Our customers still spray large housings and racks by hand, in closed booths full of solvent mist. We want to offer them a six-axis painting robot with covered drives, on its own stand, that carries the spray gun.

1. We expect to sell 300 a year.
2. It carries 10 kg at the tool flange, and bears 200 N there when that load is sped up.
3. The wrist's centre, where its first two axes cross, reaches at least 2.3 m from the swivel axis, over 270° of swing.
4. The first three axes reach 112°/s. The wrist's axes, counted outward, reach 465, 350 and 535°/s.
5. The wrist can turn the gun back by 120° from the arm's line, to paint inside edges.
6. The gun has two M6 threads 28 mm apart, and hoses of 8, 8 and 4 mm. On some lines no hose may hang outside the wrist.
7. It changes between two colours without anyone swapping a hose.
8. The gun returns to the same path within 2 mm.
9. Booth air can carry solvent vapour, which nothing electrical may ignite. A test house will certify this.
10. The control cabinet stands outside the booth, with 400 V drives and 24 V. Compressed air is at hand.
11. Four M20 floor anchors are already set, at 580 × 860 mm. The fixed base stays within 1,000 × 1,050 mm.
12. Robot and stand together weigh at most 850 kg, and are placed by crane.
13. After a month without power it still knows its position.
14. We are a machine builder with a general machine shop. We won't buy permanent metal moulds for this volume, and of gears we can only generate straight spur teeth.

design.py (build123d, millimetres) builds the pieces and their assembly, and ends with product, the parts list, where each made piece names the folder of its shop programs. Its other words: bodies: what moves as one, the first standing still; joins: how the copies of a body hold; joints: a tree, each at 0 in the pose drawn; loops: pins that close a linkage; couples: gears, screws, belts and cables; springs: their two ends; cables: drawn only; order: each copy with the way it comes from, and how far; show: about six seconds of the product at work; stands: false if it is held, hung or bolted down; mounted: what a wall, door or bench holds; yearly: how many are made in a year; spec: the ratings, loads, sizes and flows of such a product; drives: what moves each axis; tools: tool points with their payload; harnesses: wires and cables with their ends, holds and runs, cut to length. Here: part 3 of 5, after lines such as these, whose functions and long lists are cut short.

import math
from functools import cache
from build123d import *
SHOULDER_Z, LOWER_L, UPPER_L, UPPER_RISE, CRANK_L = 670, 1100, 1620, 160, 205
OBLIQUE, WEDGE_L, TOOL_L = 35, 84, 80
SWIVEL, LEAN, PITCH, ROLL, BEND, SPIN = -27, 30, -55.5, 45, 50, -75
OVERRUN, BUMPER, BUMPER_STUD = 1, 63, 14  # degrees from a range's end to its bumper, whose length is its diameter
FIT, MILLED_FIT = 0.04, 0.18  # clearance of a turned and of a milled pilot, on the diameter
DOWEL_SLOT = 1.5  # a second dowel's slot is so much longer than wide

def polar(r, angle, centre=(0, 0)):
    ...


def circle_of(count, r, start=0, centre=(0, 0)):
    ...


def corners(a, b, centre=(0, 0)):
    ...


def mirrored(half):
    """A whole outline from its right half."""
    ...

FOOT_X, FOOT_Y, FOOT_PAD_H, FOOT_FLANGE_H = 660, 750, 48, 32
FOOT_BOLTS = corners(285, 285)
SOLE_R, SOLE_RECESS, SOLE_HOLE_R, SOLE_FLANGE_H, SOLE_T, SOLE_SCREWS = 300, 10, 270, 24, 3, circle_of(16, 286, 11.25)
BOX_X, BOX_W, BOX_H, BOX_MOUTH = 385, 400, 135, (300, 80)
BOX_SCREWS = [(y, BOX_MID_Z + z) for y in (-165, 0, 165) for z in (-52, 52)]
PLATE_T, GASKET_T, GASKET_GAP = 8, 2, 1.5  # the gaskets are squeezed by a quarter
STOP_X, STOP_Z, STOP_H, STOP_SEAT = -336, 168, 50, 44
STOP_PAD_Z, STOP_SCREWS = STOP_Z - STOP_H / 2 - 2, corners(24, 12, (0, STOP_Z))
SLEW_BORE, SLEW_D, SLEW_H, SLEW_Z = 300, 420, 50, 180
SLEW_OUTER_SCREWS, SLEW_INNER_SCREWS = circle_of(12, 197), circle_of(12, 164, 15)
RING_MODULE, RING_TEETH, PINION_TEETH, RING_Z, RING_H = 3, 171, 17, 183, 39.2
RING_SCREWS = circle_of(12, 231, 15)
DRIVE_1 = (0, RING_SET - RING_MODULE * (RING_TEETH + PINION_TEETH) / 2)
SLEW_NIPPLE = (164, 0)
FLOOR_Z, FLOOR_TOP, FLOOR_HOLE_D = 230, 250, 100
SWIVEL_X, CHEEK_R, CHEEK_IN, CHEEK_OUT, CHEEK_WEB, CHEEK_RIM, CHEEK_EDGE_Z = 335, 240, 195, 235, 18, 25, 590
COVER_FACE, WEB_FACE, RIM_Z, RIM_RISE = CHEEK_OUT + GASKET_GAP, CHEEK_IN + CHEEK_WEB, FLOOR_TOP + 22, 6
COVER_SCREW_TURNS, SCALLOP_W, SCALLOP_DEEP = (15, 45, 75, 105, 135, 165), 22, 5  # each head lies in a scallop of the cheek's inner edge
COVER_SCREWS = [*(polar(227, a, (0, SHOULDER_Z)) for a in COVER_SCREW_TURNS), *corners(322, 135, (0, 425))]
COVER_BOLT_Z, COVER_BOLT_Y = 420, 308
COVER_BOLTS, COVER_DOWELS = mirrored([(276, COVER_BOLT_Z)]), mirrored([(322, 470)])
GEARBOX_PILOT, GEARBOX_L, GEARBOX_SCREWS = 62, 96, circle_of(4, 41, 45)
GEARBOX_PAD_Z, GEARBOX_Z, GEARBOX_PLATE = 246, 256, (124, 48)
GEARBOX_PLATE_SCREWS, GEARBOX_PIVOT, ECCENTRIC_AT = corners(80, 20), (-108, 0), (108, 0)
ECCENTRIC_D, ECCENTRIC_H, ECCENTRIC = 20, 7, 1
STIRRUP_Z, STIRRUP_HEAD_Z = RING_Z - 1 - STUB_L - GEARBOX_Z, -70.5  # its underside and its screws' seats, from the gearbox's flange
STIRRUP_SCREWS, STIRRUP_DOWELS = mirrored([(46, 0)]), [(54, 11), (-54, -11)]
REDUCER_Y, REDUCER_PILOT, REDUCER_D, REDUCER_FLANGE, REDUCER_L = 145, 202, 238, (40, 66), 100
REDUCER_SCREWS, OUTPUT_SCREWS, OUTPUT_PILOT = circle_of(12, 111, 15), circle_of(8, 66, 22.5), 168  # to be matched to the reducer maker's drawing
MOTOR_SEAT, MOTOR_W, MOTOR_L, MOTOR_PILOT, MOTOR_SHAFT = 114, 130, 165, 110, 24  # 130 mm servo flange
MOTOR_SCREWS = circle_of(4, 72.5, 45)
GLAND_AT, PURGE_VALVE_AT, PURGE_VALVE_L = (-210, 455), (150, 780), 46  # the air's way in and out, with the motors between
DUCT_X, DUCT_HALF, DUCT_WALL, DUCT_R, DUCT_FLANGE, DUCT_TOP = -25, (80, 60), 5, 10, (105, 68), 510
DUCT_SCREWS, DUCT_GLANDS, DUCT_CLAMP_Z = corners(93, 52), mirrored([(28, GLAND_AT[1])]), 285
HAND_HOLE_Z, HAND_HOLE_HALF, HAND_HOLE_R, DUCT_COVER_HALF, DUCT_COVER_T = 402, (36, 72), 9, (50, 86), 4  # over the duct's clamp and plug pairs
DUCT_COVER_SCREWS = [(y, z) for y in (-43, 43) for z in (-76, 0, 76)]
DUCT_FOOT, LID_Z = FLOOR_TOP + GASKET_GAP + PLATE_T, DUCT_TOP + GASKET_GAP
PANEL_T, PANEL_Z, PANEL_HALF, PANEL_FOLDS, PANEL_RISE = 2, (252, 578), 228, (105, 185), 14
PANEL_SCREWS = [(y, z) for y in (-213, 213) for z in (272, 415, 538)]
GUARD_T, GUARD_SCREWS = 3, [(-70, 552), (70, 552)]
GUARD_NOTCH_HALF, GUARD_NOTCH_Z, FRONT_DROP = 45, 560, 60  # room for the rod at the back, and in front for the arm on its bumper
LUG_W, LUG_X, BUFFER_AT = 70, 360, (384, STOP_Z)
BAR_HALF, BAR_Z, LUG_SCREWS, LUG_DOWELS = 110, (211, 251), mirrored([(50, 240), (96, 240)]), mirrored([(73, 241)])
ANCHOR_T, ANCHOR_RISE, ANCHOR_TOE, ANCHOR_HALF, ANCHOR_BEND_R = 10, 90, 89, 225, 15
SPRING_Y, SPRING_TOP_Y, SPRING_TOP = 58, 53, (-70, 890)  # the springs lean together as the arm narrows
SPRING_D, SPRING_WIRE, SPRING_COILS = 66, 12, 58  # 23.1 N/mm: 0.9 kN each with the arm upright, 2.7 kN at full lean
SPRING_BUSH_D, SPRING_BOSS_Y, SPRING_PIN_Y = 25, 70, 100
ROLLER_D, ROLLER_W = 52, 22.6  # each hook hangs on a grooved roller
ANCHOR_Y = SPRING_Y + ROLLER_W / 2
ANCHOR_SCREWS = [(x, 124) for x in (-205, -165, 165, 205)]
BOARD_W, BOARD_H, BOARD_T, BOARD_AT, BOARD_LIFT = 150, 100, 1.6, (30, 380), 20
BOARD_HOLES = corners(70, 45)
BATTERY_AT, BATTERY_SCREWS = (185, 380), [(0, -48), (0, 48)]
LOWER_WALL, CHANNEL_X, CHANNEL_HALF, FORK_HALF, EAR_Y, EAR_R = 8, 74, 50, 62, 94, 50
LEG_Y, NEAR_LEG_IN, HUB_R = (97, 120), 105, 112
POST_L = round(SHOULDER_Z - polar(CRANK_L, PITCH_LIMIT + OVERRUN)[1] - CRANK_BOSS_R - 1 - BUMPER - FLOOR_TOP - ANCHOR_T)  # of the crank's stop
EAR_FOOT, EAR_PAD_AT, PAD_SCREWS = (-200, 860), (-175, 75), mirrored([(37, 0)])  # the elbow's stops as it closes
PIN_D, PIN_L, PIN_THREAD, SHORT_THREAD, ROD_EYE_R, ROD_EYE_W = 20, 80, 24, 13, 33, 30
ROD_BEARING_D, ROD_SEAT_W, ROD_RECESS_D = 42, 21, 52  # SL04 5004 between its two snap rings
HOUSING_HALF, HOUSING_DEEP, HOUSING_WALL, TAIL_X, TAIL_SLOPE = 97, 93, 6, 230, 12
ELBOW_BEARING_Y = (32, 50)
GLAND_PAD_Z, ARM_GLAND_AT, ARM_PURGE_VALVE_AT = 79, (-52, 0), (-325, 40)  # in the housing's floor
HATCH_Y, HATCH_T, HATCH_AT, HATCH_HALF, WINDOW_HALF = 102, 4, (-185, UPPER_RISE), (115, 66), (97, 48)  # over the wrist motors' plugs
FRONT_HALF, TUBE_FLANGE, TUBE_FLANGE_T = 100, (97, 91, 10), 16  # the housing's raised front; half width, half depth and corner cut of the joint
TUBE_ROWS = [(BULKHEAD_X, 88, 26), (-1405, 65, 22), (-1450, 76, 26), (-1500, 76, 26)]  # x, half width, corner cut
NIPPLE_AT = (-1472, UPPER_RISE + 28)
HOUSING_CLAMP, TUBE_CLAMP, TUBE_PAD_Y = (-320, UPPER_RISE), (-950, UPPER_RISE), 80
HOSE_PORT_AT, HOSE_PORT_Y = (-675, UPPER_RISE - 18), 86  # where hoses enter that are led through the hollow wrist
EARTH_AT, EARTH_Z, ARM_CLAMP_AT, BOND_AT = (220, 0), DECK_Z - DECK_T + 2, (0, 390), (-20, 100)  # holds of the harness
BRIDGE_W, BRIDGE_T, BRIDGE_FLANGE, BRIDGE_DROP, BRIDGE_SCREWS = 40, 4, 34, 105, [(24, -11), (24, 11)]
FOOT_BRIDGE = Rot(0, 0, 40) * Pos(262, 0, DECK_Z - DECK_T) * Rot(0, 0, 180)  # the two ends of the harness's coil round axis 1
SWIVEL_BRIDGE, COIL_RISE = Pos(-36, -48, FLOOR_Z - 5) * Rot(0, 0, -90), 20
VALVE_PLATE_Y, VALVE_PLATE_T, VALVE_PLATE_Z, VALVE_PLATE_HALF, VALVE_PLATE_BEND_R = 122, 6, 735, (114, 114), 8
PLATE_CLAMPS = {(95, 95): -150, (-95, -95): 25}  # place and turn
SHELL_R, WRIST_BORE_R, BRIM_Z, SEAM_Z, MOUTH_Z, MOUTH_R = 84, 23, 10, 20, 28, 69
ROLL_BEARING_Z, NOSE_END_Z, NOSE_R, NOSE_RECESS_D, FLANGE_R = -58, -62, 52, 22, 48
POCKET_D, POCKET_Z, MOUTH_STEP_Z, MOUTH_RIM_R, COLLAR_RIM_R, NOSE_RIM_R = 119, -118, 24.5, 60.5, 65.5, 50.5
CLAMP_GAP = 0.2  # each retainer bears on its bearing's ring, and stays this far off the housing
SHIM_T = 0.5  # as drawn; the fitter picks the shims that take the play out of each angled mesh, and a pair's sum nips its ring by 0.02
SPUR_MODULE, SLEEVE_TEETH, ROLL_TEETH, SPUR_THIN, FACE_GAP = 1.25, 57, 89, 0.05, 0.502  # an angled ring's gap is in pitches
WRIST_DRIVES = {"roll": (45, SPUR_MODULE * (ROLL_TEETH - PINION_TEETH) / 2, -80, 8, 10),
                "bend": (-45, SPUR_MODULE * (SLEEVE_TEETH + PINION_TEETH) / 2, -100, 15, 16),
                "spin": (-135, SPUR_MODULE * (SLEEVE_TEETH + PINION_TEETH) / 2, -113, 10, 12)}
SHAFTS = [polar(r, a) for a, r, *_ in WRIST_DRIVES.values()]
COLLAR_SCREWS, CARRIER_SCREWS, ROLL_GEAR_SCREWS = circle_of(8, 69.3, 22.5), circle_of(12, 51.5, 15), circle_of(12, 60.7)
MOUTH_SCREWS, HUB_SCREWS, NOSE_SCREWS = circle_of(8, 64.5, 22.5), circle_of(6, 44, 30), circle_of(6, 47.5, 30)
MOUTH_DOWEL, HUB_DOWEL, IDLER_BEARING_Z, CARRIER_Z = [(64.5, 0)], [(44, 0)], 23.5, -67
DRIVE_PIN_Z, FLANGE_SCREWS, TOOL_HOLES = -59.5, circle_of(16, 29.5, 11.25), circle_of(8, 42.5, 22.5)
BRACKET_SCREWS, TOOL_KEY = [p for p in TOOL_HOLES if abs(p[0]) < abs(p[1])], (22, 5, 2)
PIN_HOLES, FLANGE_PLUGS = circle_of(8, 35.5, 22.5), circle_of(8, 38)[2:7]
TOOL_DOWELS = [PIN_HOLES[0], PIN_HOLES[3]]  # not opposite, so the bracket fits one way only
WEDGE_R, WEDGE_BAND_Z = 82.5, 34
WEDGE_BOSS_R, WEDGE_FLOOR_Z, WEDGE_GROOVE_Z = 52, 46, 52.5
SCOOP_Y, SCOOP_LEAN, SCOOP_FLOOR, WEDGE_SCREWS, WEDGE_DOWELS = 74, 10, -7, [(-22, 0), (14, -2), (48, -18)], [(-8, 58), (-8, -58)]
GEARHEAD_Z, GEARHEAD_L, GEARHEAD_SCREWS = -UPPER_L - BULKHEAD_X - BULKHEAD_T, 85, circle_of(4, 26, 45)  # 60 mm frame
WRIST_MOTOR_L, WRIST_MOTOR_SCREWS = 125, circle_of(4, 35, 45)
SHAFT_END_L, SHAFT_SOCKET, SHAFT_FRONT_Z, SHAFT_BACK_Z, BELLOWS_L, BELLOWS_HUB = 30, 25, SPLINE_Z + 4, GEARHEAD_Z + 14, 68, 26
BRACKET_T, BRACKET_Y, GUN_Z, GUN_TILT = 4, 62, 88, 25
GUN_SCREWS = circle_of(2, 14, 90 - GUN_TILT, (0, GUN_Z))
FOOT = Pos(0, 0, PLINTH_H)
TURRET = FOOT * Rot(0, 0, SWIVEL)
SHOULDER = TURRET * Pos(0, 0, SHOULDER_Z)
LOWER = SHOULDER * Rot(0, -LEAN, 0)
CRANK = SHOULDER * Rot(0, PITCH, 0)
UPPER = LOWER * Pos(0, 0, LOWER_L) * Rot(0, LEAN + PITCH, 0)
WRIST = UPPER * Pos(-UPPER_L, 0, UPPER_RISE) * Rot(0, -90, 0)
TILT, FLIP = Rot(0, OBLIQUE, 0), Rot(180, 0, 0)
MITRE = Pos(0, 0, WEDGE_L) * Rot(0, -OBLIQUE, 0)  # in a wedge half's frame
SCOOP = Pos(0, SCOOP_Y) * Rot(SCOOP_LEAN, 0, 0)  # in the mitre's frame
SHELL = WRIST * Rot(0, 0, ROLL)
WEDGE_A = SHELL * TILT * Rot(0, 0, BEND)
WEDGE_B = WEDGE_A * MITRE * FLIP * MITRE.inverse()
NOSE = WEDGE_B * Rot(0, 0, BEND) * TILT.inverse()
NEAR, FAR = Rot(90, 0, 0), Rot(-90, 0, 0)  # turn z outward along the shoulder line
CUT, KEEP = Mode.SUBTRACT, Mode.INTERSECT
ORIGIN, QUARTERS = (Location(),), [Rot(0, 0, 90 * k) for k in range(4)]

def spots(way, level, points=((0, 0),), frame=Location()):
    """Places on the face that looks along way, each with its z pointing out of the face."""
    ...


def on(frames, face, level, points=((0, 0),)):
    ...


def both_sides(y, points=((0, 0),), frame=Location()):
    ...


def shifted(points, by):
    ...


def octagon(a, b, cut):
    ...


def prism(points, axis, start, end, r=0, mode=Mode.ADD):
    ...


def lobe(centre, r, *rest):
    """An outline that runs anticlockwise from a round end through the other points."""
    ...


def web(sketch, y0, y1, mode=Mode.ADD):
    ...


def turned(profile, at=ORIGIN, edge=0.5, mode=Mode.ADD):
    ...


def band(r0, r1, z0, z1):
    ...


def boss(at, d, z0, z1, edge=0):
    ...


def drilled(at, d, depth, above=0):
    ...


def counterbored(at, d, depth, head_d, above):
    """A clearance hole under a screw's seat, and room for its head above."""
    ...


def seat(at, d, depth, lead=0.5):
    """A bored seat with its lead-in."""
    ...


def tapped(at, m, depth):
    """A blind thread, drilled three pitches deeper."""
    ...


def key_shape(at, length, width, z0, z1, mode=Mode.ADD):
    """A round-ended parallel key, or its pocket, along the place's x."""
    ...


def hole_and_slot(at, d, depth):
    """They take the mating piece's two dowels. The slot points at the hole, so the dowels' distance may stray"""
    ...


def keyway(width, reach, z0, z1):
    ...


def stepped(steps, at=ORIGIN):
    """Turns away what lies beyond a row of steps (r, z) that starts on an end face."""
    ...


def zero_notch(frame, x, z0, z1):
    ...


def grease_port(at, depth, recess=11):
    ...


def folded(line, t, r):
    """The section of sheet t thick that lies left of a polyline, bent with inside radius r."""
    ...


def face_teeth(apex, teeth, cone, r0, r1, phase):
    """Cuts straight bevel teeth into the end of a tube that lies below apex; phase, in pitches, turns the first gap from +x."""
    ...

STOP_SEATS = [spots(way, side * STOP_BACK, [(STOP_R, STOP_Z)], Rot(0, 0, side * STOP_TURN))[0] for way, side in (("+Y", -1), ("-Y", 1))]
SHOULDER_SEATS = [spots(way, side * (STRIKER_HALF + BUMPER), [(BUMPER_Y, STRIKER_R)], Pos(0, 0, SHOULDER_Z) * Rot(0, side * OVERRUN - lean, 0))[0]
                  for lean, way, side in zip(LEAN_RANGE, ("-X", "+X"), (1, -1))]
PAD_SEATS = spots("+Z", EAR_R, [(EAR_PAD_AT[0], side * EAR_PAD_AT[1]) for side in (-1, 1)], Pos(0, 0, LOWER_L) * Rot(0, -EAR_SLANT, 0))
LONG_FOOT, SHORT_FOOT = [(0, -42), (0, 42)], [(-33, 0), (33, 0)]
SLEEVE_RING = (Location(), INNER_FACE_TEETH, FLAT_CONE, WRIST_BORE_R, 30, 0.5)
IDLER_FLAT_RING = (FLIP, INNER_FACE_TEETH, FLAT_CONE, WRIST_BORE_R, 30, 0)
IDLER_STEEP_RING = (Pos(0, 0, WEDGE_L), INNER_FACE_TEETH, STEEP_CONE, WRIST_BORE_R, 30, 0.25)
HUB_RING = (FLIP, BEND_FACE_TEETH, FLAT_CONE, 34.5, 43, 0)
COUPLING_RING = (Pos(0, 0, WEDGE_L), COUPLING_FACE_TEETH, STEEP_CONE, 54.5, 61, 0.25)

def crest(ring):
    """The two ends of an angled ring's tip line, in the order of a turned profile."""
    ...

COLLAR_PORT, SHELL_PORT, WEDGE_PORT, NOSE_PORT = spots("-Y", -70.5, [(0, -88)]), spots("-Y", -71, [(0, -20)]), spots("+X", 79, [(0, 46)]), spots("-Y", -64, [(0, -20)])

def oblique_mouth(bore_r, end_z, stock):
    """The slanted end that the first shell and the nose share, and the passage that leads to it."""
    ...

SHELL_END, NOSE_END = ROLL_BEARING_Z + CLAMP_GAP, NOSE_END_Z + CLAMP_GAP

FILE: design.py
MOUTH_STEPS = [(MOUTH_RIM_R - 0.5, MOUTH_Z), *((MOUTH_RIM_R - FIT / 2, z) for z in (MOUTH_Z - 0.5, MOUTH_STEP_Z)),
               (MOUTH_R - 0.5, MOUTH_STEP_Z), (MOUTH_R, MOUTH_STEP_Z - 0.5), (MOUTH_R, SEAM_Z), (SHELL_R + 1, SEAM_Z)]
SHELL_STEPS = [(54.5, SHELL_END), (55, SHELL_END + 0.5), (55, ROLL_BEARING_Z + 16), (61, ROLL_BEARING_Z + 16)]  # for the bearing 110 x 126 x 8
NOSE_STEPS = [(NOSE_RIM_R - 0.5, NOSE_END), *((NOSE_RIM_R - FIT / 2, NOSE_END + k) for k in (0.5, 3)), (NOSE_R + 3, NOSE_END + 3)]


def mouth_seats():
    seat(spots("+Z", MOUTH_Z, frame=TILT), 116, 8)  # crossed-roller bearing 100 x 116 x 8
    stepped(MOUTH_STEPS, [TILT])
    tapped(spots("+Z", MOUTH_STEP_Z, MOUTH_SCREWS, TILT), 3, 8)
    drilled(spots("+Z", MOUTH_STEP_Z, MOUTH_DOWEL, TILT), 3, 5)
    zero_notch(TILT, -SHELL_R, BRIM_Z + 2, SEAM_Z)


def disc(r, at):
    with BuildSketch(Plane(at)) as sketch:
        Circle(r)
    return sketch.sketch


@cache
def shell_casting(stock=0):
    with BuildPart() as shell:
        z = ROLL_BEARING_Z
        loft([disc(70, Pos(0, 0, z + 17)), disc(SHELL_R - 8, Pos(-1, 0, -17) * Rot(0, OBLIQUE / 2, 0)), disc(SHELL_R - 2, TILT * Pos(0, 0, BRIM_Z))])
        boss(ORIGIN, 120, SHELL_END - stock, z + 17)
        oblique_mouth(45, z, stock)
    return shell.part


def make_first_shell():
    with BuildPart() as shell:
        add(shell_casting())
        stepped(SHELL_STEPS)
        seat(spots("-Z", SHELL_END), 96, 12 + SHIM_T - CLAMP_GAP)
        tapped(spots("-Z", SHELL_END, CARRIER_SCREWS), 3, 9)
        zero_notch(Location(), -70, ROLL_BEARING_Z + 17, ROLL_BEARING_Z + 22)
        grease_port(SHELL_PORT, 28)
        mouth_seats()
    return shell.part


@cache
def nose_casting(stock=0):
    with BuildPart() as nose:
        loft([disc(NOSE_R, Pos(0, 0, NOSE_END_Z + 2)), disc(SHELL_R - 2, TILT * Pos(0, 0, BRIM_Z))], ruled=True)
        boss(ORIGIN, 2 * NOSE_R, NOSE_END - stock, NOSE_END_Z + 2)
        oblique_mouth(40, NOSE_END_Z, stock)
    return nose.part


def make_nose():
    with BuildPart() as nose:
        add(nose_casting())
        stepped(NOSE_STEPS)
        seat(spots("-Z", NOSE_END), 86, 8 - CLAMP_GAP)  # crossed-roller bearing 70 x 86 x 8
        tapped(spots("-Z", NOSE_END, NOSE_SCREWS), 3, 8)
        grease_port(NOSE_PORT, 26, NOSE_RECESS_D)
        mouth_seats()
    return nose.part


def make_coupling_ring():
    with BuildPart() as ring:
        face, lip = MOUTH_Z + SHIM_T, MOUTH_STEP_Z + SHIM_T
        turned([(54.5, face), (MOUTH_RIM_R, face), (MOUTH_RIM_R, lip), (MOUTH_R - 0.5, lip), (MOUTH_R - 0.5, MOUTH_Z + 4), (61, MOUTH_Z + 4), *crest(COUPLING_RING)])
        face_teeth(*COUPLING_RING)
        drilled(spots("-Z", lip, MOUTH_SCREWS), 3.2, 7)
        key_shape(Pos(*MOUTH_DOWEL[0]), 3 + DOWEL_SLOT, 3, lip, MOUTH_Z + 4, CUT)  # the pilot centres the ring, and the dowel only times it
    return ring.part


def hub(end):
    with BuildPart() as part:
        top, shoulder = 32 - CLAMP_GAP, IDLER_BEARING_Z - SHIM_T
        turned([*end, (53, 17.5), (53, SEAM_Z), (50, SEAM_Z), (50, top), (38, top), (38, shoulder), (34.5, shoulder)])
        tapped(spots("+Z", top, HUB_SCREWS), 4, 8)
        drilled(spots("+Z", 32, HUB_DOWEL), 4, 7)
    return part.part


def make_bend_hub():
    with BuildPart() as part:
        add(hub([*crest(HUB_RING), (43, 17.5)]))
        face_teeth(*HUB_RING)
    return part.part


def make_nose_hub():
    return hub([(34.5, 17.5)])


def make_idler():
    with BuildPart() as idler:
        z = IDLER_BEARING_Z
        turned([*crest(IDLER_FLAT_RING), *shifted([(30, -3), (33, -3), (33, 0), (30, 0), (30, 8, 0), (28.5, 8), (28.5, 10.15), (30, 10.15, 0)], (0, z)), *crest(IDLER_STEEP_RING)])
        face_teeth(*IDLER_FLAT_RING)
        face_teeth(*IDLER_STEEP_RING)
    return idler.part


def wedge_blank():
    """A wedge half before its mitre is cut: a ball end, a skirt over the coupling ring, and a boss for the hub."""
    with BuildPart() as blank:
        top, pilot, skirt = WEDGE_L + 50, 50 + FIT / 2, SEAM_Z + 2.5
        with BuildSketch(Plane.XZ):
            with BuildLine():
                arc = CenterArc((0, WEDGE_L), WEDGE_R, 0, 90)
                Polyline(arc @ 1, (0, skirt), (SHELL_R - 1, skirt), (SHELL_R, skirt + 1), (SHELL_R, WEDGE_BAND_Z), (WEDGE_R, WEDGE_BAND_Z + 2), arc @ 0)
            make_face()
        revolve(axis=Axis.Z)
        turned([(35, 32), (pilot, 32), (pilot, MOUTH_Z), (WEDGE_BOSS_R, MOUTH_Z, 0), (WEDGE_BOSS_R, WEDGE_GROOVE_Z), (MOUTH_R + 0.5, WEDGE_GROOVE_Z), (MOUTH_R + 0.5, skirt),
                (SHELL_R + 5, skirt), (SHELL_R + 5, top), (48.5, top), (48.5, WEDGE_FLOOR_Z), (35, WEDGE_FLOOR_Z)], mode=KEEP)
    return blank.part


SCOOP_LINE = [(WEDGE_SCREWS[0][0] - 8, 24), *WEDGE_SCREWS, (WEDGE_SCREWS[-1][0] + 30, WEDGE_SCREWS[-1][1])]


def make_wedge_half():
    """Three screws in a scoop on one flank go into the other half, so both flanks are clamped. The mitre is closed with flange sealant."""
    with BuildSketch(Plane(MITRE * SCOOP).offset(SCOOP_FLOOR)) as scoop:
        Polygon(*SCOOP_LINE, (SCOOP_LINE[-1][0], SCOOP_LINE[0][1]), align=None)
        offset(amount=6)
    with BuildPart() as half:
        add(wedge_blank())
        split(bisect_by=Plane(MITRE), keep=Keep.BOTTOM)
        drilled(spots("+Z", WEDGE_FLOOR_Z, HUB_SCREWS), 4.5, 15)
        drilled(spots("-Z", 32, HUB_DOWEL), 4, 8)
        extrude(scoop.sketch, -70, mode=CUT)
        drilled(spots("-Z", SCOOP_FLOOR, WEDGE_SCREWS, MITRE * SCOOP), 5.5, 15)
        tapped(spots("-Z", -2, WEDGE_SCREWS, MITRE * FLIP * SCOOP), 5, 16)
        grease_port(WEDGE_PORT, 10)
        zero_notch(Location(), -SHELL_R, SEAM_Z, WEDGE_BAND_Z)
        drilled(spots("+Z", 0, WEDGE_DOWELS, MITRE), 4, 9)
    return half.part


def make_spindle():
    with BuildPart() as spindle:
        z = NOSE_END_Z
        turned([(WRIST_BORE_R, z - 6), (35, z - 6), (35, z + 8 + SHIM_T), (38.5, z + 8 + SHIM_T), (38.5, z + 11), (30, z + 16), *crest(SLEEVE_RING)])
        face_teeth(*SLEEVE_RING)
        tapped(spots("-Z", z - 6, FLANGE_SCREWS), 4, 10)
    return spindle.part


def make_nose_cap():
    with BuildPart() as cap:
        z = NOSE_END_Z
        turned([(42.5, z - 7), (NOSE_R, z - 7), (NOSE_R, z + 3, 0.3), (NOSE_RIM_R, z + 3, 0.3), (NOSE_RIM_R, z), (40, z), (40, z - 2.5), (42.5, z - 2.5)])
        zero_notch(Location(), NOSE_R, z - 7, z - 3)
        counterbored(spots("-Z", z - 3.5, NOSE_SCREWS), 3.4, 4, 6, 4)
    return cap.part


def make_tool_flange():
    with BuildPart() as flange:
        z = NOSE_END_Z
        turned([(WRIST_BORE_R, -TOOL_L, 1.5), (FLANGE_R, -TOOL_L, 1), (FLANGE_R, z - 8), (38.5, z - 8), (38.5, z - SHIM_T), (35.02, z - SHIM_T), (35.02, z - 6), (WRIST_BORE_R, z - 6)])
        counterbored(spots("-Z", -TOOL_L + 4.2, FLANGE_SCREWS), 4.5, 8, 7.5, 5)
        drilled(spots("-Z", -TOOL_L, TOOL_HOLES), 6, 10)  # M6
        drilled(spots("-Z", -TOOL_L, PIN_HOLES), 4, 6)
        tapped(spots("-Z", -TOOL_L, FLANGE_PLUGS), 5, 6.3)
        key_shape(Pos(FLANGE_R, 0, -TOOL_L), *TOOL_KEY[:2], 0, TOOL_KEY[2], CUT)
    return flange.part


BRACKET_LINE = [(-FLANGE_R - 4, 0), (BRACKET_Y, 0), (BRACKET_Y, GUN_Z + 20)]
BRACKET_DOWELS = [(x, -y) for x, y in TOOL_DOWELS]


def make_gun_bracket():
    with BuildPart() as bracket:
        prism(folded(BRACKET_LINE, BRACKET_T, 5), "X", -42, 42)
        drilled(spots("+Z", BRACKET_T), 2 * WRIST_BORE_R, BRACKET_T)
        drilled(spots("+Z", BRACKET_T, BRACKET_SCREWS), 6.6, BRACKET_T)
        hole_and_slot(spots("+Z", BRACKET_T, BRACKET_DOWELS), 4, BRACKET_T)
        drilled(spots("+Y", BRACKET_Y, GUN_SCREWS), 6.6, BRACKET_T)
    return bracket.part


# ================================================================ bought parts
def plain(profile, edge=0):
    with BuildPart() as part:
        turned(profile, edge=edge)
    return part.part


def hexagon(flats, z0, z1, mode=Mode.ADD):
    prism(circle_of(6, flats / math.sqrt(3)), "Z", z0, z1, mode=mode)


@cache
def make_screw(standard, m, length):
    with BuildPart() as screw:
        shank = [(0, -length), (m / 2, -length, min(0.12 * m, 0.6)), (m / 2, 0, 0)]
        if standard == "ISO4017":
            turned([*shank, (0, 0)])
            hexagon(1.5 * m, 0, 0.625 * m)
        elif standard == "ISO4026":
            turned([*shank, (0, 0)])
            hexagon(m / 2, -0.45 * m, 0, CUT)
        elif standard == "ISO7380":
            r, h, key = 0.875 * m, 0.55 * m, {6: 4, 8: 5}[m]
            turned([*shank, (r, 0), (r, 0.15 * h), (0.8 * r, 0.65 * h), (0.5 * r, h), (0, h)], edge=0)
            hexagon(key, 0.4 * h, h, CUT)
        else:
            r, key = {3: (2.75, 2.5), 4: (3.5, 3), 5: (4.25, 4), 6: (5, 5), 8: (6.5, 6), 10: (8, 8), 12: (9, 10), 16: (12, 14)}[m]
            turned([*shank, (r, 0), (r, m, m / 10), (0, m)], edge=0)
            hexagon(key, 0.45 * m, m, CUT)
    return screw.part


def make_lock_nut(m):
    with BuildPart() as nut:
        flats, height, top = {6: (10, 5.2, 7), 16: (24, 14.8, 19.6)}[m]
        hexagon(flats, 0, height)
        turned([(0, height), (0.47 * flats, height), (0.4 * flats, top), (0, top)], edge=0)
        drilled(spots("-Z", 0), m, top)
    return nut.part


def make_thin_nut():
    with BuildPart() as nut:
        hexagon(24, 0, 8)
        drilled(spots("-Z", 0), 16, 8)
    return nut.part


def make_screw_plug():
    with BuildPart() as plug:
        boss(ORIGIN, 20, -10, 0, 0.8)
        hexagon(10, -5, 0, CUT)
    return plug.part


def make_lock_washer():
    with BuildPart() as washer:
        turned(band(3.2, 5.5, 0, 0.7), edge=0)
        drilled(spots("+Z", 0.7, circle_of(8, 5.5)), 1.6, 0.7)
    return washer.part


def make_standoff(m, flats, length, stud):
    with BuildPart() as standoff:
        hexagon(flats, 0, length)
        boss(ORIGIN, m, -stud, 0)
        drilled(spots("+Z", length), m, 13)
    return standoff.part


def race(r, z, size):
    return [(r, z - size), (r + size, z), (r, z + size)]


def make_inner_ring(bore, outside, width):
    r, size = (bore + outside) / 4 - 0.4, min(width / 4, (outside - bore) / 16)
    return plain([(bore / 2, 0), (r, 0), *race(r, width / 2, size), (r, width), (bore / 2, width)], 0.45)


def make_outer_ring(bore, outside, width):
    r, size = (bore + outside) / 4 - 0.35, min(width / 4, (outside - bore) / 16)
    return plain([(r, 0), (outside / 2, 0), (outside / 2, width), (r, width), *race(r, width / 2, size)[::-1]], 0.45)


def make_grooved_ring():
    with BuildPart() as ring:
        add(make_outer_ring(PIN_D, ROD_BEARING_D, ROD_EYE_W))
        turned(band(20.1, 22, ROD_SEAT_W / 2, ROD_SEAT_W / 2 + 1.8), [Pos(0, 0, ROD_EYE_W / 2) * turn for turn in (Location(), FLIP)], 0, CUT)
    return ring.part


def make_spring_roller():
    with BuildPart() as roller:
        r, w = ROLLER_D / 2, ROLLER_W / 2
        turned([(PIN_D / 2, -w), (14, -w), (14, 1 - w), (r, 1 - w), (r, w - 1), (14, w - 1), (14, w), (PIN_D / 2, w)], edge=0.3)
        Torus(r + 3, 8, mode=CUT)
    return roller.part

def make_bellows():
    with BuildPart() as coupling:
        folds = [(r, z + k) for z in range(20, 48, 6) for r, k in ((22, 0), (22, 2), (27, 3), (27, 5))]
        turned([(6, 0), (28, 0), (28, 20), *folds, (22, 50), (28, 50), (28, BELLOWS_L), (10, BELLOWS_L), (10, BELLOWS_L - BELLOWS_HUB), (20, BELLOWS_L - BELLOWS_HUB),
                (20, BELLOWS_HUB), (6, BELLOWS_HUB)])
        keyway(4, 7.8, 0, BELLOWS_HUB)  # DIN 6885 for a 12 shaft
    return coupling.part


def make_slewing_inner():
    with BuildPart() as ring:
        turned([(SLEW_BORE / 2, 4), (179, 4), *race(179, SLEW_H / 2, 6), (179, SLEW_H), (SLEW_BORE / 2, SLEW_H)])
        drilled(spots("+Z", SLEW_H, SLEW_INNER_SCREWS), 12, 30)
        drilled(spots("+Z", SLEW_H, [SLEW_NIPPLE]), 5, SLEW_H / 2 + 3)  # grease way
        drilled(spots("-X", SLEW_NIPPLE[0], [(0, SLEW_H / 2)]), 4, 25)
    return ring.part


def make_slewing_outer():
    with BuildPart() as ring:
        turned([(179.1, 0), (SLEW_D / 2, 0), (SLEW_D / 2, SLEW_H - 4), (179.1, SLEW_H - 4), *race(179.1, SLEW_H / 2, 6)[::-1]])
        counterbored(spots("+Z", SLEW_H - 17, SLEW_OUTER_SCREWS), 13.5, SLEW_H, 20, 13)
    return ring.part


def keyed_shaft(d, z0, z1, key_w, key_h, key_l):
    boss(ORIGIN, d - 0.02, z0, z1, 0.5)
    key_shape(spots("+X", d / 2, [(0, z0 + 2 + key_l / 2)])[0], key_l, key_w - 0.02, -2, key_h)


def rotor_profile(k, length, gap):
    """Shaft, magnets, brake disc and resolver of a servomotor k times the main ones' size, or the room for them."""
    steps = [(15, 0.02), (36, 0.12), (15, 0.62), (46, 0.72), (15, 0.76), (22, 0.86)]
    points = [(0, 0)]
    for (r, start), end in zip(steps, [s for _, s in steps[1:]] + [0.95]):
        slack = gap if r > 15 else -gap
        points += [(k * r + gap, start * length - slack), (k * r + gap, end * length + slack)]
    return [(0, -3 - gap * 20), (points[1][0], -3 - gap * 20), *points[2:], (0, points[-1][1])]


MOTOR_SOCKETS = {"power": (-80, -14, 50), "signal": (-80, 14, 50)}
WRIST_SOCKETS = {"power": (0, -12, WRIST_MOTOR_L), "signal": (0, 12, WRIST_MOTOR_L)}


def make_main_stator():
    with BuildPart() as stator:
        prism(octagon(MOTOR_W / 2, MOTOR_W / 2, 12), "Z", 0, 12)
        prism(octagon(62, 62, 36), "Z", 12, MOTOR_L - 52, 6)
        boss(ORIGIN, 118, MOTOR_L - 54, MOTOR_L - 28, 1)  # brake
        boss(ORIGIN, 96, MOTOR_L - 32, MOTOR_L, 3)  # resolver
        boss(ORIGIN, MOTOR_PILOT - FIT, -4, 2, 0.5)
        prism(band(-80, -55, -25, 25), "Z", 30, 70, 3)  # terminal box
        turned(rotor_profile(1, MOTOR_L, 0.05), edge=0, mode=CUT)
        drilled(spots("+Z", 12, MOTOR_SCREWS), 9, 12)
    return stator.part


def make_main_rotor():
    with BuildPart() as rotor:
        turned(rotor_profile(1, MOTOR_L, 0), edge=0)
        keyed_shaft(MOTOR_SHAFT, -50, 0, 8, 3, 36)
    return rotor.part


def make_wrist_stator():
    with BuildPart() as stator:
        prism(octagon(30, 30, 2), "Z", 0, 7)
        prism(octagon(30, 30, 16.5), "Z", 7, WRIST_MOTOR_L, 3)
        boss(ORIGIN, 50 - FIT, -3, 2, 0.5)
        turned(rotor_profile(0.5, WRIST_MOTOR_L, 0.05), edge=0, mode=CUT)
        drilled(spots("+Z", 7, WRIST_MOTOR_SCREWS), 4.5, 7)
    return stator.part


def make_wrist_rotor():
    with BuildPart() as rotor:
        turned(rotor_profile(0.5, WRIST_MOTOR_L, 0), edge=0)
        keyed_shaft(14, -30, 0, 5, 2, 20)
    return rotor.part


def make_input_gear(shaft, length, key_w, key_h):
    with BuildPart() as gear:
        turned([(0, -length - 18), (shaft / 2, -length - 18), (shaft / 2, -length - 4), (shaft - 4, -length - 4), (shaft - 4, -6), (shaft / 2 - 0.01, -6),
                (shaft / 2 - 0.01, -length), (0, -length)], edge=0)
        keyway(key_w, shaft / 2 + key_h + 0.2, -length, -6)
    return gear.part


def make_reducer_case():
    with BuildPart() as case:
        r, (front, back) = (REDUCER_PILOT - MILLED_FIT) / 2, REDUCER_FLANGE
        turned([(84.1, 6), (r, 6), (r, front), (REDUCER_D / 2, front), (REDUCER_D / 2, back), (r, back), (r, back + 5), (95, back + 5), (95, REDUCER_L),
                (84.1, REDUCER_L), *race(84.1, 84, 6)[::-1], *race(84.1, 24, 6)[::-1]])
        drilled(spots("+Z", back, REDUCER_SCREWS), 9, back - front)
    return case.part


def make_reducer_output():
    with BuildPart() as output:
        r = (OUTPUT_PILOT - FIT) / 2
        turned([(0, 0), (r, 0), *race(r, 24, 6), *race(r, 84, 6), (r, REDUCER_L - 1), (21, REDUCER_L - 1), (21, 58), (12.5, 58), (12.5, 44), (0, 44)])
        drilled(spots("-Z", 0, OUTPUT_SCREWS), 12, 24)
    return output.part


def make_gearbox_case():
    with BuildPart() as case:
        turned([(0, -6), ((GEARBOX_PILOT - FIT) / 2, -6), ((GEARBOX_PILOT - FIT) / 2, 0), (49, 0), (49, 14), (58, 20), (58, GEARBOX_L - 19), (0, GEARBOX_L - 19)])
        prism(octagon(MOTOR_W / 2, MOTOR_W / 2, 12), "Z", GEARBOX_L - 20, GEARBOX_L)
        turned([(0, -6), (17.55, -6), (17.55, 19.95), (45.1, 19.95), (45.1, 40.05), (22, 40.05), (22, GEARBOX_L - 5), (MOTOR_PILOT / 2, GEARBOX_L - 5),
                (MOTOR_PILOT / 2, GEARBOX_L), (0, GEARBOX_L)], edge=0, mode=CUT)
        drilled(spots("-Z", 0, GEARBOX_SCREWS), 8, 17)
        drilled(spots("+Z", GEARBOX_L, MOTOR_SCREWS), 8, 20)
    return case.part


def make_gearbox_output():
    with BuildPart() as output:
        shoulder = RING_Z + RING_H + 3 - GEARBOX_Z
        turned([(0, shoulder), (17.5, shoulder), (17.5, 20), (45, 20), (45, 40), (12.5, 40), (12.5, 26), (0, 26)], edge=0)
        keyed_shaft(25, shoulder - RING_H - 3, shoulder + 2, 8, 3, 36)
        drilled(spots("-Z", shoulder - RING_H - 3), 8, 22)
    return output.part


def make_gearhead_case():
    with BuildPart() as case:
        turned([(0, -3), (19.98, -3), (19.98, 0), (30, 0), (30, GEARHEAD_L - 19), (0, GEARHEAD_L - 19)])
        prism(octagon(30, 30, 2), "Z", GEARHEAD_L - 20, GEARHEAD_L)
        turned([(0, -3), (8.55, -3), (8.55, 17.95), (22.1, 17.95), (22.1, 49.05), (12, 49.05), (12, GEARHEAD_L - 4), (25, GEARHEAD_L - 4), (25, GEARHEAD_L), (0, GEARHEAD_L)],
               edge=0, mode=CUT)
        drilled(spots("-Z", 0, GEARHEAD_SCREWS), 5, 12)
        drilled(spots("+Z", GEARHEAD_L, WRIST_MOTOR_SCREWS), 4, 12)
    return case.part


def make_gearhead_output():
    with BuildPart() as output:
        shoulder = GEARHEAD_Z - SHAFT_BACK_Z + 0.1
        turned([(0, shoulder), (8.5, shoulder), (8.5, 18), (22, 18), (22, 49), (7.5, 49), (7.5, 35), (0, 35)], edge=0)
        keyed_shaft(12, shoulder - 24, shoulder + 2, 4, 1.5, 18)
    return output.part


def make_sleeve_key():
    with BuildPart() as key:
        prism(corners(WRIST_DRIVES["spin"][4] / 2, 2), "Z", -2.5, 1.5)
    return key.part


def make_circlip(inner_r, outer_r, t):
    with BuildPart() as clip:
        turned(band(inner_r, outer_r, 0, t), edge=0)
        prism(band(-outer_r - 1, 0, -inner_r / 6, inner_r / 6), "Z", 0, t, mode=CUT)
    return clip.part


def make_face_seal(r0, r1, h):
    return plain([(r0, 0), (r1, 0), (r1, h / 2), ((r0 + r1) / 2, h / 2), (r1, h), (r1 - 1, h), (r0, h / 2)])


def make_shaft_seal(r0, r1, h):
    return plain([(r0 + 1, 0), (r1, 0), (r1, h), (r1 - 1.2, h), (r1 - 1.2, 1.2), (r0 + 1.8, 1.2), (r0 + 0.8, h - 0.5), (r0, h - 1)])


def make_bore_cap():
    """One at each end of the hose way keeps paint out of arm and wrist while the hoses run outside"""
    r = WRIST_BORE_R + 0.45
    return plain([(0, 0), (r, 0), (r, 7), (r - 2, 7), (r - 2, 2), (0, 2)], 0.5)


def make_buffer():
    return plain([(0, -12), (4, -12), (4, 0), (20, 0), (20, 30), (15, 42), (0, 42)])


def make_bumper(d=BUMPER, length=BUMPER, m=10):
    r = d / 2
    return plain([(0, -BUMPER_STUD), (m / 2, -BUMPER_STUD), (m / 2, 0), (r, 0), (r, 3), (r - 1, 3), (r - 1, length - 3), (r, length - 3), (r, length), (0, length)])


def make_stop_pad():
    with BuildPart() as pad:
        prism(corners(45, 12), "Z", 0, 3, 4)
        prism(mirrored([(30, 3, 0), (27, 15)]), "Y", -12, 12, 3)
        drilled(spots("+Z", 3, PAD_SCREWS), 6.6, 3)
    return pad.part


def make_battery():
    with BuildPart() as battery:
        prism(corners(27, 41), "Z", 0, 28, 8)
        prism(corners(8, 55), "Z", 0, 3, 4)
        drilled(spots("+Z", 3, BATTERY_SCREWS), 4.5, 3)
    return battery.part


def make_grease_nipple():
    with BuildPart() as nipple:
        hexagon(7, 0, 3)
        boss(ORIGIN, 6, -5.5, 0, 0.5)
        turned([(0, 1.5), (2.8, 3), (0, 3)], edge=0, mode=CUT)
    return nipple.part


def make_lifting_eye():
    with BuildPart() as eye:
        turned([(0, -27), (8, -27), (8, 0), (17.5, 0), (17.5, 4), (9, 10), (0, 10)])
        with Locations(Pos(0, 0, 31) * NEAR):
            Torus(24.5, 6)
    return eye.part


def make_nipple():
    with BuildPart() as nipple:
        hexagon(12, 0, 4)
        turned([(0, -6), (3, -6), (3, 1), (2.5, 5), (3.3, 8), (2, 11), (0, 11)], edge=0)
    return nipple.part


CLAMP_RISE, CONDUIT, CONDUIT_D = 27, 23, 31


def make_gland():
    with BuildPart() as gland:
        hexagon(38, 0, 6)
        turned([(0, -10), (16, -10), (16, 2), (18.5, 2), (18.5, 26, 2), (0, 26)])
        counterbored(spots("+Z", 2), 25, 12, CONDUIT_D, 24)
    return gland.part


def make_cable_clamp(bore):
    with BuildPart() as clamp:
        prism(band(-19, 19, 0, 46), "Y", -10, 10, 3)
        drilled(spots("+Y", 10, [(0, CLAMP_RISE)]), bore, 20)
        drilled(spots("-Z", 0), 6, 12)
    return clamp.part


def make_hose_clamp(bore):
    with BuildPart() as clamp:
        web(lobe((0, CLAMP_RISE), bore / 2 + 4.5, (-7, 0), (7, 0)), -7, 7)
        drilled(spots("+Y", 7, [(0, CLAMP_RISE)]), bore, 14)
        boss(ORIGIN, 6, -10, 0)
    return clamp.part


UNION_HALF, UNION_WAYS = 18, (CLAMP_RISE - 12, CLAMP_RISE, CLAMP_RISE + 12)


def make_hose_union():
    with BuildPart() as union:
        prism(band(-8, 8, 0, CLAMP_RISE + 20), "Y", -9, 9, 2)
        boss(spots("+Y", 0, [(0, z) for z in UNION_WAYS]), 11.5, -UNION_HALF, UNION_HALF, 0.5)
        boss(ORIGIN, 6, -10, 0)
    return union.part


PURGE_SOCKET = (22, 0, 32)


def make_purge_valve():
    """The air enters its top, passes the flow switch and a spark arrester, and leaves through the stud."""
    with BuildPart() as valve:
        hexagon(27, 0, 10)
        turned([(0, -12), (10, -12), (10, 10), (18, 10), (18, PURGE_VALVE_L), (0, PURGE_VALVE_L)])
        prism(corners(9, 8, PURGE_SOCKET[1:]), "X", 10, PURGE_SOCKET[0], 2)
        drilled(spots("+Z", PURGE_VALVE_L), 14, PURGE_VALVE_L + 12)
    return valve.part


def make_socket(thread, d, bore=0):
    with BuildPart() as socket:
        hexagon(d + 2, 0, 6)
        turned([(bore / 2, -12), (thread / 2, -12), (thread / 2, 2), (d / 2, 2), (d / 2, 26), (d / 2 - 2, 26), (d / 2 - 2, 12), (bore / 2, 12)])
    return socket.part


def make_regulator():
    with BuildPart() as regulator:
        prism(corners(22, 49), "Z", 0, 5, 5)
        boss(ORIGIN, 40, 5, 26)
        prism(corners(31, 31), "Z", 26, 84, 8)
        turned([(0, 84), (30, 84), (27, 104), (19, 114), (6.01, 114), (6.01, 130), (0, 130)], edge=0)
        boss(spots("+X", 0, [(0, 60)]), 14, -45, 45, 1)
        drilled(spots("+Z", 5, LONG_FOOT), 5.5, 5)
    return regulator.part


def make_regulator_knob():
    with BuildPart() as knob:
        boss(ORIGIN, 36, 114, 142, 2)
        drilled(spots("+Z", 142, circle_of(8, 20)), 7, 22)
        drilled(spots("-Z", 114), 12, 17)
    return knob.part


def make_flow_meter():
    with BuildPart() as meter:
        prism(corners(39, 15), "Z", 0, 5, 4)
        prism(corners(20, 15), "Z", 5, 22, 4)
        prism(corners(26, 44, (0, 66)), "Y", -52, 46, 14)
        boss(spots("-Y", 0, [(0, 80), (0, 48)]), 16, 45, 76, 1)
        drilled(spots("+Z", 5, SHORT_FOOT), 5.5, 5)
    return meter.part


def make_air_filter():
    with BuildPart() as housing:
        prism(corners(39, 15), "Z", 0, 5, 4)
        turned([(0, 5), (14, 5), (14, 28), (26, 28), (26, 62), (23, 62), (23, 66), (26, 66), (26, 86), (12, 96), (12, 106), (0, 106)], edge=1)
        boss(spots("-Y", 0, [(0, 75), (0, 45)]), 16, 15, 56, 1)
        drilled(spots("+Z", 5, SHORT_FOOT), 5.5, 5)
    return housing.part


CHANGER_VALVES, CHANGER_RAKE = (-40, -90, -140, -190), 240
CHANGER_COUPLING = Pos(-44, -66, 96) * Rot(0, 0, CHANGER_RAKE) * Rot(0, 90, 0) * Pos(0, 0, 45)
CHANGER_OUTLETS, CHANGER_TOP, CHANGER_PILOTS = [(13, -230, z) for z in (84, 108)], (0, 48, 96), [(-28, y, 112) for y in (20, -15)]


def make_colour_changer():
    with BuildPart() as changer:
        prism(corners(22, 49), "Z", 0, 5, 5)
        prism(corners(18, 28), "Z", 5, 70, 4)
        prism(band(-22, 22, -220, 34), "Z", 70, 122, 4)
        for y in CHANGER_VALVES:
            boss([Pos(0, y)], 32, 118, 150, 3)
        boss([Pos(0, 8)], 42, 118, 140, 6)  # paint regulator
        boss(spots("-X", 0, [(-66, 96)]), 38, 15, 62, 2)
        boss([CHANGER_COUPLING], 32, -45, 0, 1)  # ten-way hose coupling
        boss(spots("+Y", 0, [(x, z) for x, _, z in CHANGER_OUTLETS[:2]]), 14, CHANGER_OUTLETS[0][1], 0, 1)
        boss(spots("+Y", 0, [CHANGER_TOP[::2]]), 24, 0, CHANGER_TOP[1], 1)
        boss(spots("-X", 0, [p[1:] for p in CHANGER_PILOTS]), 11, 0, -CHANGER_PILOTS[0][0], 1)
        drilled(spots("+Z", 5, LONG_FOOT), 5.5, 5)
    return changer.part


GUN_PORTS = [(-36, y, -18) for y in (-13, 0, 13)]


def make_spray_gun():
    """It sprays along z."""
    with BuildPart() as gun:
        prism(corners(22, 22), "Z", -32, 32, 4)
        turned([(0, -62), (11, -62), (11, -52), (19, -50), (19, 40), (21, 40), (21, 54), (15, 60), (3, 60), (2, 64), (0, 64)], edge=1)
        for side in (-1, 1):
            prism([(side * 7, 58), (side * 15, 58), (side * 15, 71), (side * 12, 71)], "Y", -4, 4)  # air horns
        boss(spots("-X", 0, [p[1:] for p in GUN_PORTS]), 12, 15, 36, 1)
        drilled(spots("+Y", 22, [(0, -14), (0, 14)]), 6, 11)
    return gun.part


# ================================================================ places
HALF_TURN = Rot(0, 0, 180)
SIDES = [TURRET, TURRET * HALF_TURN]
REDUCERS = [SHOULDER * NEAR, SHOULDER * FAR]
GEARBOX = TURRET * Pos(*DRIVE_1, GEARBOX_Z)
PINION_TURN = Rot(0, 0, 90 + 180 / PINION_TEETH + (SWIVEL - 90) * RING_TEETH / PINION_TEETH)
MAIN_MOTORS = [GEARBOX * Pos(0, 0, GEARBOX_L), *(at * Pos(0, 0, REDUCER_Y + MOTOR_SEAT) for at in REDUCERS)]
CRANK_FACE = CRANK * Pos(0, REDUCER_Y, 0) * NEAR
ELBOW = LOWER * Pos(0, 0, LOWER_L)
ROD_EYES = [CRANK * Pos(CRANK_L, 0, 0) * NEAR, UPPER * Pos(CRANK_L, 0, 0) * NEAR]
VALVE_PLATES = [LOWER * turn * Pos(0, -VALVE_PLATE_Y, VALVE_PLATE_Z) * NEAR for turn in (Location(), HALF_TURN)]
BOARD = spots("+Y", WEB_FACE + BOARD_LIFT, [BOARD_AT], TURRET)[0]
BATTERY = spots("+Y", WEB_FACE, [BATTERY_AT], TURRET)[0]
DUCT, HATCH = TURRET * Pos(DUCT_X, 0), spots("+Y", HATCH_Y, [HATCH_AT], UPPER)[0]
HAND_HOLE = spots("+X", DUCT_HALF[0], [(0, HAND_HOLE_Z)], DUCT)[0] * Rot(0, 0, 90)
GUARDS = [SIDES[0], SIDES[1] * Pos(0, 0, -FRONT_DROP)]
ANCHOR_EYES = on(SIDES, "-Y", ANCHOR_Y - ROLLER_W, [(0, SHOULDER_Z + ANCHOR_RISE)])
ANCHOR_SEATS = on(SIDES, "+Z", FLOOR_TOP + ANCHOR_T, ANCHOR_SCREWS)
STOP_POST = ANCHOR_SEATS.pop(2)
BUMPERS = [*(FOOT * at for at in STOP_SEATS), *(TURRET * at for at in SHOULDER_SEATS), STOP_POST * Pos(0, 0, POST_L)]
STOP_PADS = [LOWER * at for at in PAD_SEATS]
PIN_ENDS = on([LOWER], "+Y", SPRING_PIN_Y, [SPRING_TOP]) + on(ROD_EYES[1:], "-Z", -PIN_L / 2) + on(ANCHOR_EYES, "-Z", -ROLLER_W - ANCHOR_T)
PLATE_FACE = BOX_X + GASKET_GAP + PLATE_T
GEARHEADS = [WRIST * Pos(*p, GEARHEAD_Z) * FLIP for p in SHAFTS]
WRIST_MOTORS = [at * Pos(0, 0, GEARHEAD_L) for at in GEARHEADS]
BEND_SLEEVE, SPIN_SLEEVE = SHELL * Rot(0, 0, BEND), SHELL * Rot(0, 0, SPIN)
DRIVE_PINS = on([BEND_SLEEVE * turn for turn in QUARTERS], "+X", 29.5, [(0, DRIVE_PIN_Z)])
MOUTHS, WEDGES = [SHELL * TILT, NOSE * TILT], [WEDGE_A, WEDGE_B]
IDLERS = [MOUTHS[0] * Rot(0, 0, SPIN), MOUTHS[1] * Rot(0, 0, -SPIN)]
NIPPLES = [*on([TURRET], "+Z", FLOOR_TOP, [SLEW_NIPPLE]), WRIST * COLLAR_PORT[0], SHELL * SHELL_PORT[0], *(at * WEDGE_PORT[0] for at in WEDGES), NOSE * NOSE_PORT[0]]
CABLE_BRIDGES = [FOOT * FOOT_BRIDGE, TURRET * SWIVEL_BRIDGE]
CABLE_CLAMPS = [at * Rot(0, 0, turn) for at, turn in zip(on(CABLE_BRIDGES, "+X", BRIDGE_T, [(0, -BRIDGE_DROP)]), (0, COIL_RISE))] + [
    at * Rot(0, 0, 90) for at in on([DUCT], "-X", DUCT_HALF[0] - DUCT_WALL, [(0, DUCT_CLAMP_Z)]) + on([LOWER], "-X", CHANNEL_X - LOWER_WALL, [ARM_CLAMP_AT])]
HOSE_PORT = spots("+Y", HOSE_PORT_Y, [HOSE_PORT_AT], UPPER)[0]
GLANDS = [*on([TURRET], "+Y", -CHEEK_IN, [GLAND_AT]), *on([TURRET], "-Y", CHEEK_IN, [GLAND_AT]), *on([UPPER], "-Z", UPPER_RISE - HOUSING_DEEP, [ARM_GLAND_AT]),
          *on([DUCT], "-X", -DUCT_HALF[0], DUCT_GLANDS[::-1]), *on([DUCT], "+Z", LID_Z + PLATE_T)]
PURGE_VALVES = [at * Rot(0, 0, turn) for at, turn in zip(both_sides(WEB_FACE, [PURGE_VALVE_AT], TURRET), (145, -145))] + on([UPPER], "+Z", GLAND_PAD_Z, [ARM_PURGE_VALVE_AT])
BONDS = on(VALVE_PLATES[1:], "+Z", VALVE_PLATE_T, list(PLATE_CLAMPS)[:1]) + on([UPPER], "+Y", HOUSING_HALF, [BOND_AT])
PANEL_SEATS = on(SIDES, "+X", SWIVEL_X + PANEL_T, PANEL_SCREWS)
HOSE_CLAMP = PANEL_SEATS.pop(4) * Rot(0, 0, -82)
ARM_HOSE_CLAMPS = [on([UPPER], "+Y", y, [at])[0] * Rot(0, 0, 90) for y, at in ((FRONT_HALF, HOUSING_CLAMP), (TUBE_PAD_Y, TUBE_CLAMP))]
HOSE_UNION = on([UPPER], "+Y", TUBE_ROWS[-1][1], [NIPPLE_AT])[0] * Rot(0, 0, -90)
AIR_CLAMPS = [VALVE_PLATES[0] * Pos(*at, VALVE_PLATE_T) * Rot(0, 0, turn) for at, turn in PLATE_CLAMPS.items()]


def in_mesh(drive, wheel_angle, teeth, inside=False):
    """The frame of a wrist pinion, turned so that its teeth lie in its wheel's gaps."""
    bearing, r = WRIST_DRIVES[drive][:2]
    rolled = (wheel_angle - bearing) * teeth / PINION_TEETH
    return WRIST * Pos(*polar(r, bearing)) * Rot(0, 0, bearing + (rolled if inside else 180 + 180 / PINION_TEETH - rolled))


PINIONS = [in_mesh("roll", ROLL, ROLL_TEETH, True), in_mesh("bend", ROLL + BEND, SLEEVE_TEETH), in_mesh("spin", ROLL + SPIN, SLEEVE_TEETH)]


def point(frame, x=0, y=0, z=0):
    return [round(v, 4) for v in (frame * Pos(x, y, z)).position]


def way(frame, x=0, y=0, z=1):
    return [round(v, 7) for v in (frame * Pos(x, y, z)).position - frame.position]


SPRING_ENDS = [(point(SHOULDER, 0, side * SPRING_Y, ANCHOR_RISE), point(LOWER, SPRING_TOP[0], side * SPRING_TOP_Y, SPRING_TOP[1])) for side in (-1, 1)]
SPRING_HOOK = ROLLER_D / 2 + 2
SPRING_L = math.dist(*SPRING_ENDS[0]) - 2 * SPRING_HOOK
SPRINGS = [Location(Plane(a, z_dir=Vector(b) - Vector(a))) * Pos(0, 0, SPRING_HOOK) for a, b in SPRING_ENDS]


def make_balance_spring():
    return plain(band(SPRING_D / 2 - SPRING_WIRE, SPRING_D / 2, 0, SPRING_L))


def make_measuring_board():
    with BuildPart() as board:
        prism(corners(BOARD_W / 2, BOARD_H / 2), "Z", 0, BOARD_T)
        drilled(spots("+Z", BOARD_T, BOARD_HOLES), 4.3, BOARD_T)
    return board.part


# Bearing: name as sold, bore, outside, width, places
BEARINGS = {
    "Leg bearing": ("sealed ball bearing 6010-2RS", 50, 80, 16, on([LOWER], "+Y", LEG_Y[1] - 16)),
    "Elbow bearing": ("taper roller bearing 32007", 35, 62, 18, both_sides(ELBOW_BEARING_Y[0], frame=UPPER)),
    "Rod bearing": ("sealed double-row cylindrical roller bearing SL04 5004-PP", PIN_D, ROD_BEARING_D, ROD_EYE_W, on(ROD_EYES, "+Z", -ROD_EYE_W / 2)),
    "Roll bearing": ("crossed-roller bearing RA11008", 110, 126, 8, on([WRIST], "+Z", ROLL_BEARING_Z)),
    "Sleeve bearing": ("crossed-roller bearing RA8008", 80, 96, 8, on([WRIST], "+Z", ROLL_BEARING_Z + 4)),
    "Spin bearing": ("thin ball bearing 61711", 55, 68, 7, on([WRIST], "+Z", -29) + on([WRIST], "+Z", -36)),
    "Tail bearing": ("sealed thin ball bearing 61710-2RS", 50, 62, 6, on([WRIST], "-Z", POCKET_Z)),
    "Wedge bearing": ("crossed-roller bearing RA10008", 100, 116, 8, on(WEDGES, "+Z", SEAM_Z)),
    "Idler bearing": ("crossed-roller bearing RA6008", 60, 76, 8, on(WEDGES, "+Z", IDLER_BEARING_Z)),
    "Flange bearing": ("crossed-roller bearing RA7008", 70, 86, 8, on([NOSE], "+Z", NOSE_END_Z)),
}

# Screw: standard, thread, length, places; a place is the seat of the head.
# All but the earthing screws go in with thread locker, which also seals the holes that are tapped through.
CAP, BUTTON, HEX, GRUB = "ISO4762", "ISO7380", "ISO4017", "ISO4026"
SCREWS = {
    "Foot bolt": (HEX, 24, 80, on([FOOT], "+Z", FOOT_PAD_H + 4, FOOT_BOLTS)),
    "Slewing outer screw": (CAP, 12, 60, on([FOOT], "+Z", SLEW_Z + SLEW_H - 17, SLEW_OUTER_SCREWS)),
    "Ring gear screw": (CAP, 10, 45, on([FOOT], "+Z", RING_Z + RING_H - 11, RING_SCREWS)),
    "Stop block screw": (CAP, 12, 60, on([FOOT], "-X", STOP_X - STOP_SEAT, STOP_SCREWS)),
    "Sole screw": (BUTTON, 6, 16, on([FOOT], "-Z", SOLE_RECESS - GASKET_GAP - SOLE_T, SOLE_SCREWS)),
    "Connector plate screw": (CAP, 6, 20, on([FOOT], "+X", PLATE_FACE, BOX_SCREWS)),
    "Bridge screw": (CAP, 6, 12, on(CABLE_BRIDGES, "-Z", -BRIDGE_T, BRIDGE_SCREWS)),
    "Earth screw": (CAP, 6, 12, on([FOOT], "-Z", EARTH_Z - 0.7, [EARTH_AT])),
    "Slewing inner screw": (CAP, 12, 45, on([TURRET], "+Z", FLOOR_TOP + 2, SLEW_INNER_SCREWS)),
    "Gearbox screw": (BUTTON, 8, 20, on([GEARBOX], "-Z", GEARBOX_PAD_Z + 5 - GEARBOX_Z, GEARBOX_SCREWS)),
    "Gearbox plate screw": (CAP, 10, 25, on([GEARBOX], "+Z", 2, GEARBOX_PLATE_SCREWS)),
    "Eccentric screw": (CAP, 10, 30, on([GEARBOX], "+Z", ECCENTRIC_H, [ECCENTRIC_AT])),
    "Pinion screw": (BUTTON, 8, 20, on([GEARBOX], "-Z", RING_Z - 4 - GEARBOX_Z)),
    "Pinion bracket screw": (CAP, 12, 70, on([GEARBOX], "-Z", STIRRUP_HEAD_Z, STIRRUP_SCREWS)),
    "Motor screw": (CAP, 8, 25, on(MAIN_MOTORS, "+Z", 12, MOTOR_SCREWS)),
    "Stop lug screw": (CAP, 10, 35, on([TURRET], "+X", LUG_X - 11, LUG_SCREWS)),
    "Reducer screw": (CAP, 8, 50, on(REDUCERS, "+Z", REDUCER_Y + REDUCER_FLANGE[1] + 10, REDUCER_SCREWS)),
    "Anchor screw": (CAP, 12, 25, ANCHOR_SEATS),
    "Duct screw": (CAP, 6, 20, on([DUCT], "+Z", DUCT_FOOT, DUCT_SCREWS)),
    "Lid screw": (CAP, 6, 30, on([DUCT], "+Z", LID_Z + PLATE_T, DUCT_SCREWS)),
    "Duct cover screw": (CAP, 5, 10, on([HAND_HOLE], "+Z", GASKET_GAP + DUCT_COVER_T, DUCT_COVER_SCREWS)),
    "Battery screw": (CAP, 4, 10, on([BATTERY], "+Z", 3, BATTERY_SCREWS)),
    "Board screw": (CAP, 4, 10, on([BOARD], "+Z", BOARD_T, BOARD_HOLES)),
    "Cover screw": (CAP, 8, 50, on(SIDES, "+Y", -CHEEK_IN - SCALLOP_DEEP, COVER_SCREWS)),
    "Cover bolt": (CAP, 8, 90, on(SIDES, "-Y", -COVER_BOLT_Y, COVER_BOLTS)),
    "Panel screw": (BUTTON, 6, 12, PANEL_SEATS),
    "Guard screw": (BUTTON, 6, 14, on(GUARDS, "+X", SWIVEL_X + PANEL_RISE + PANEL_T, GUARD_SCREWS)),
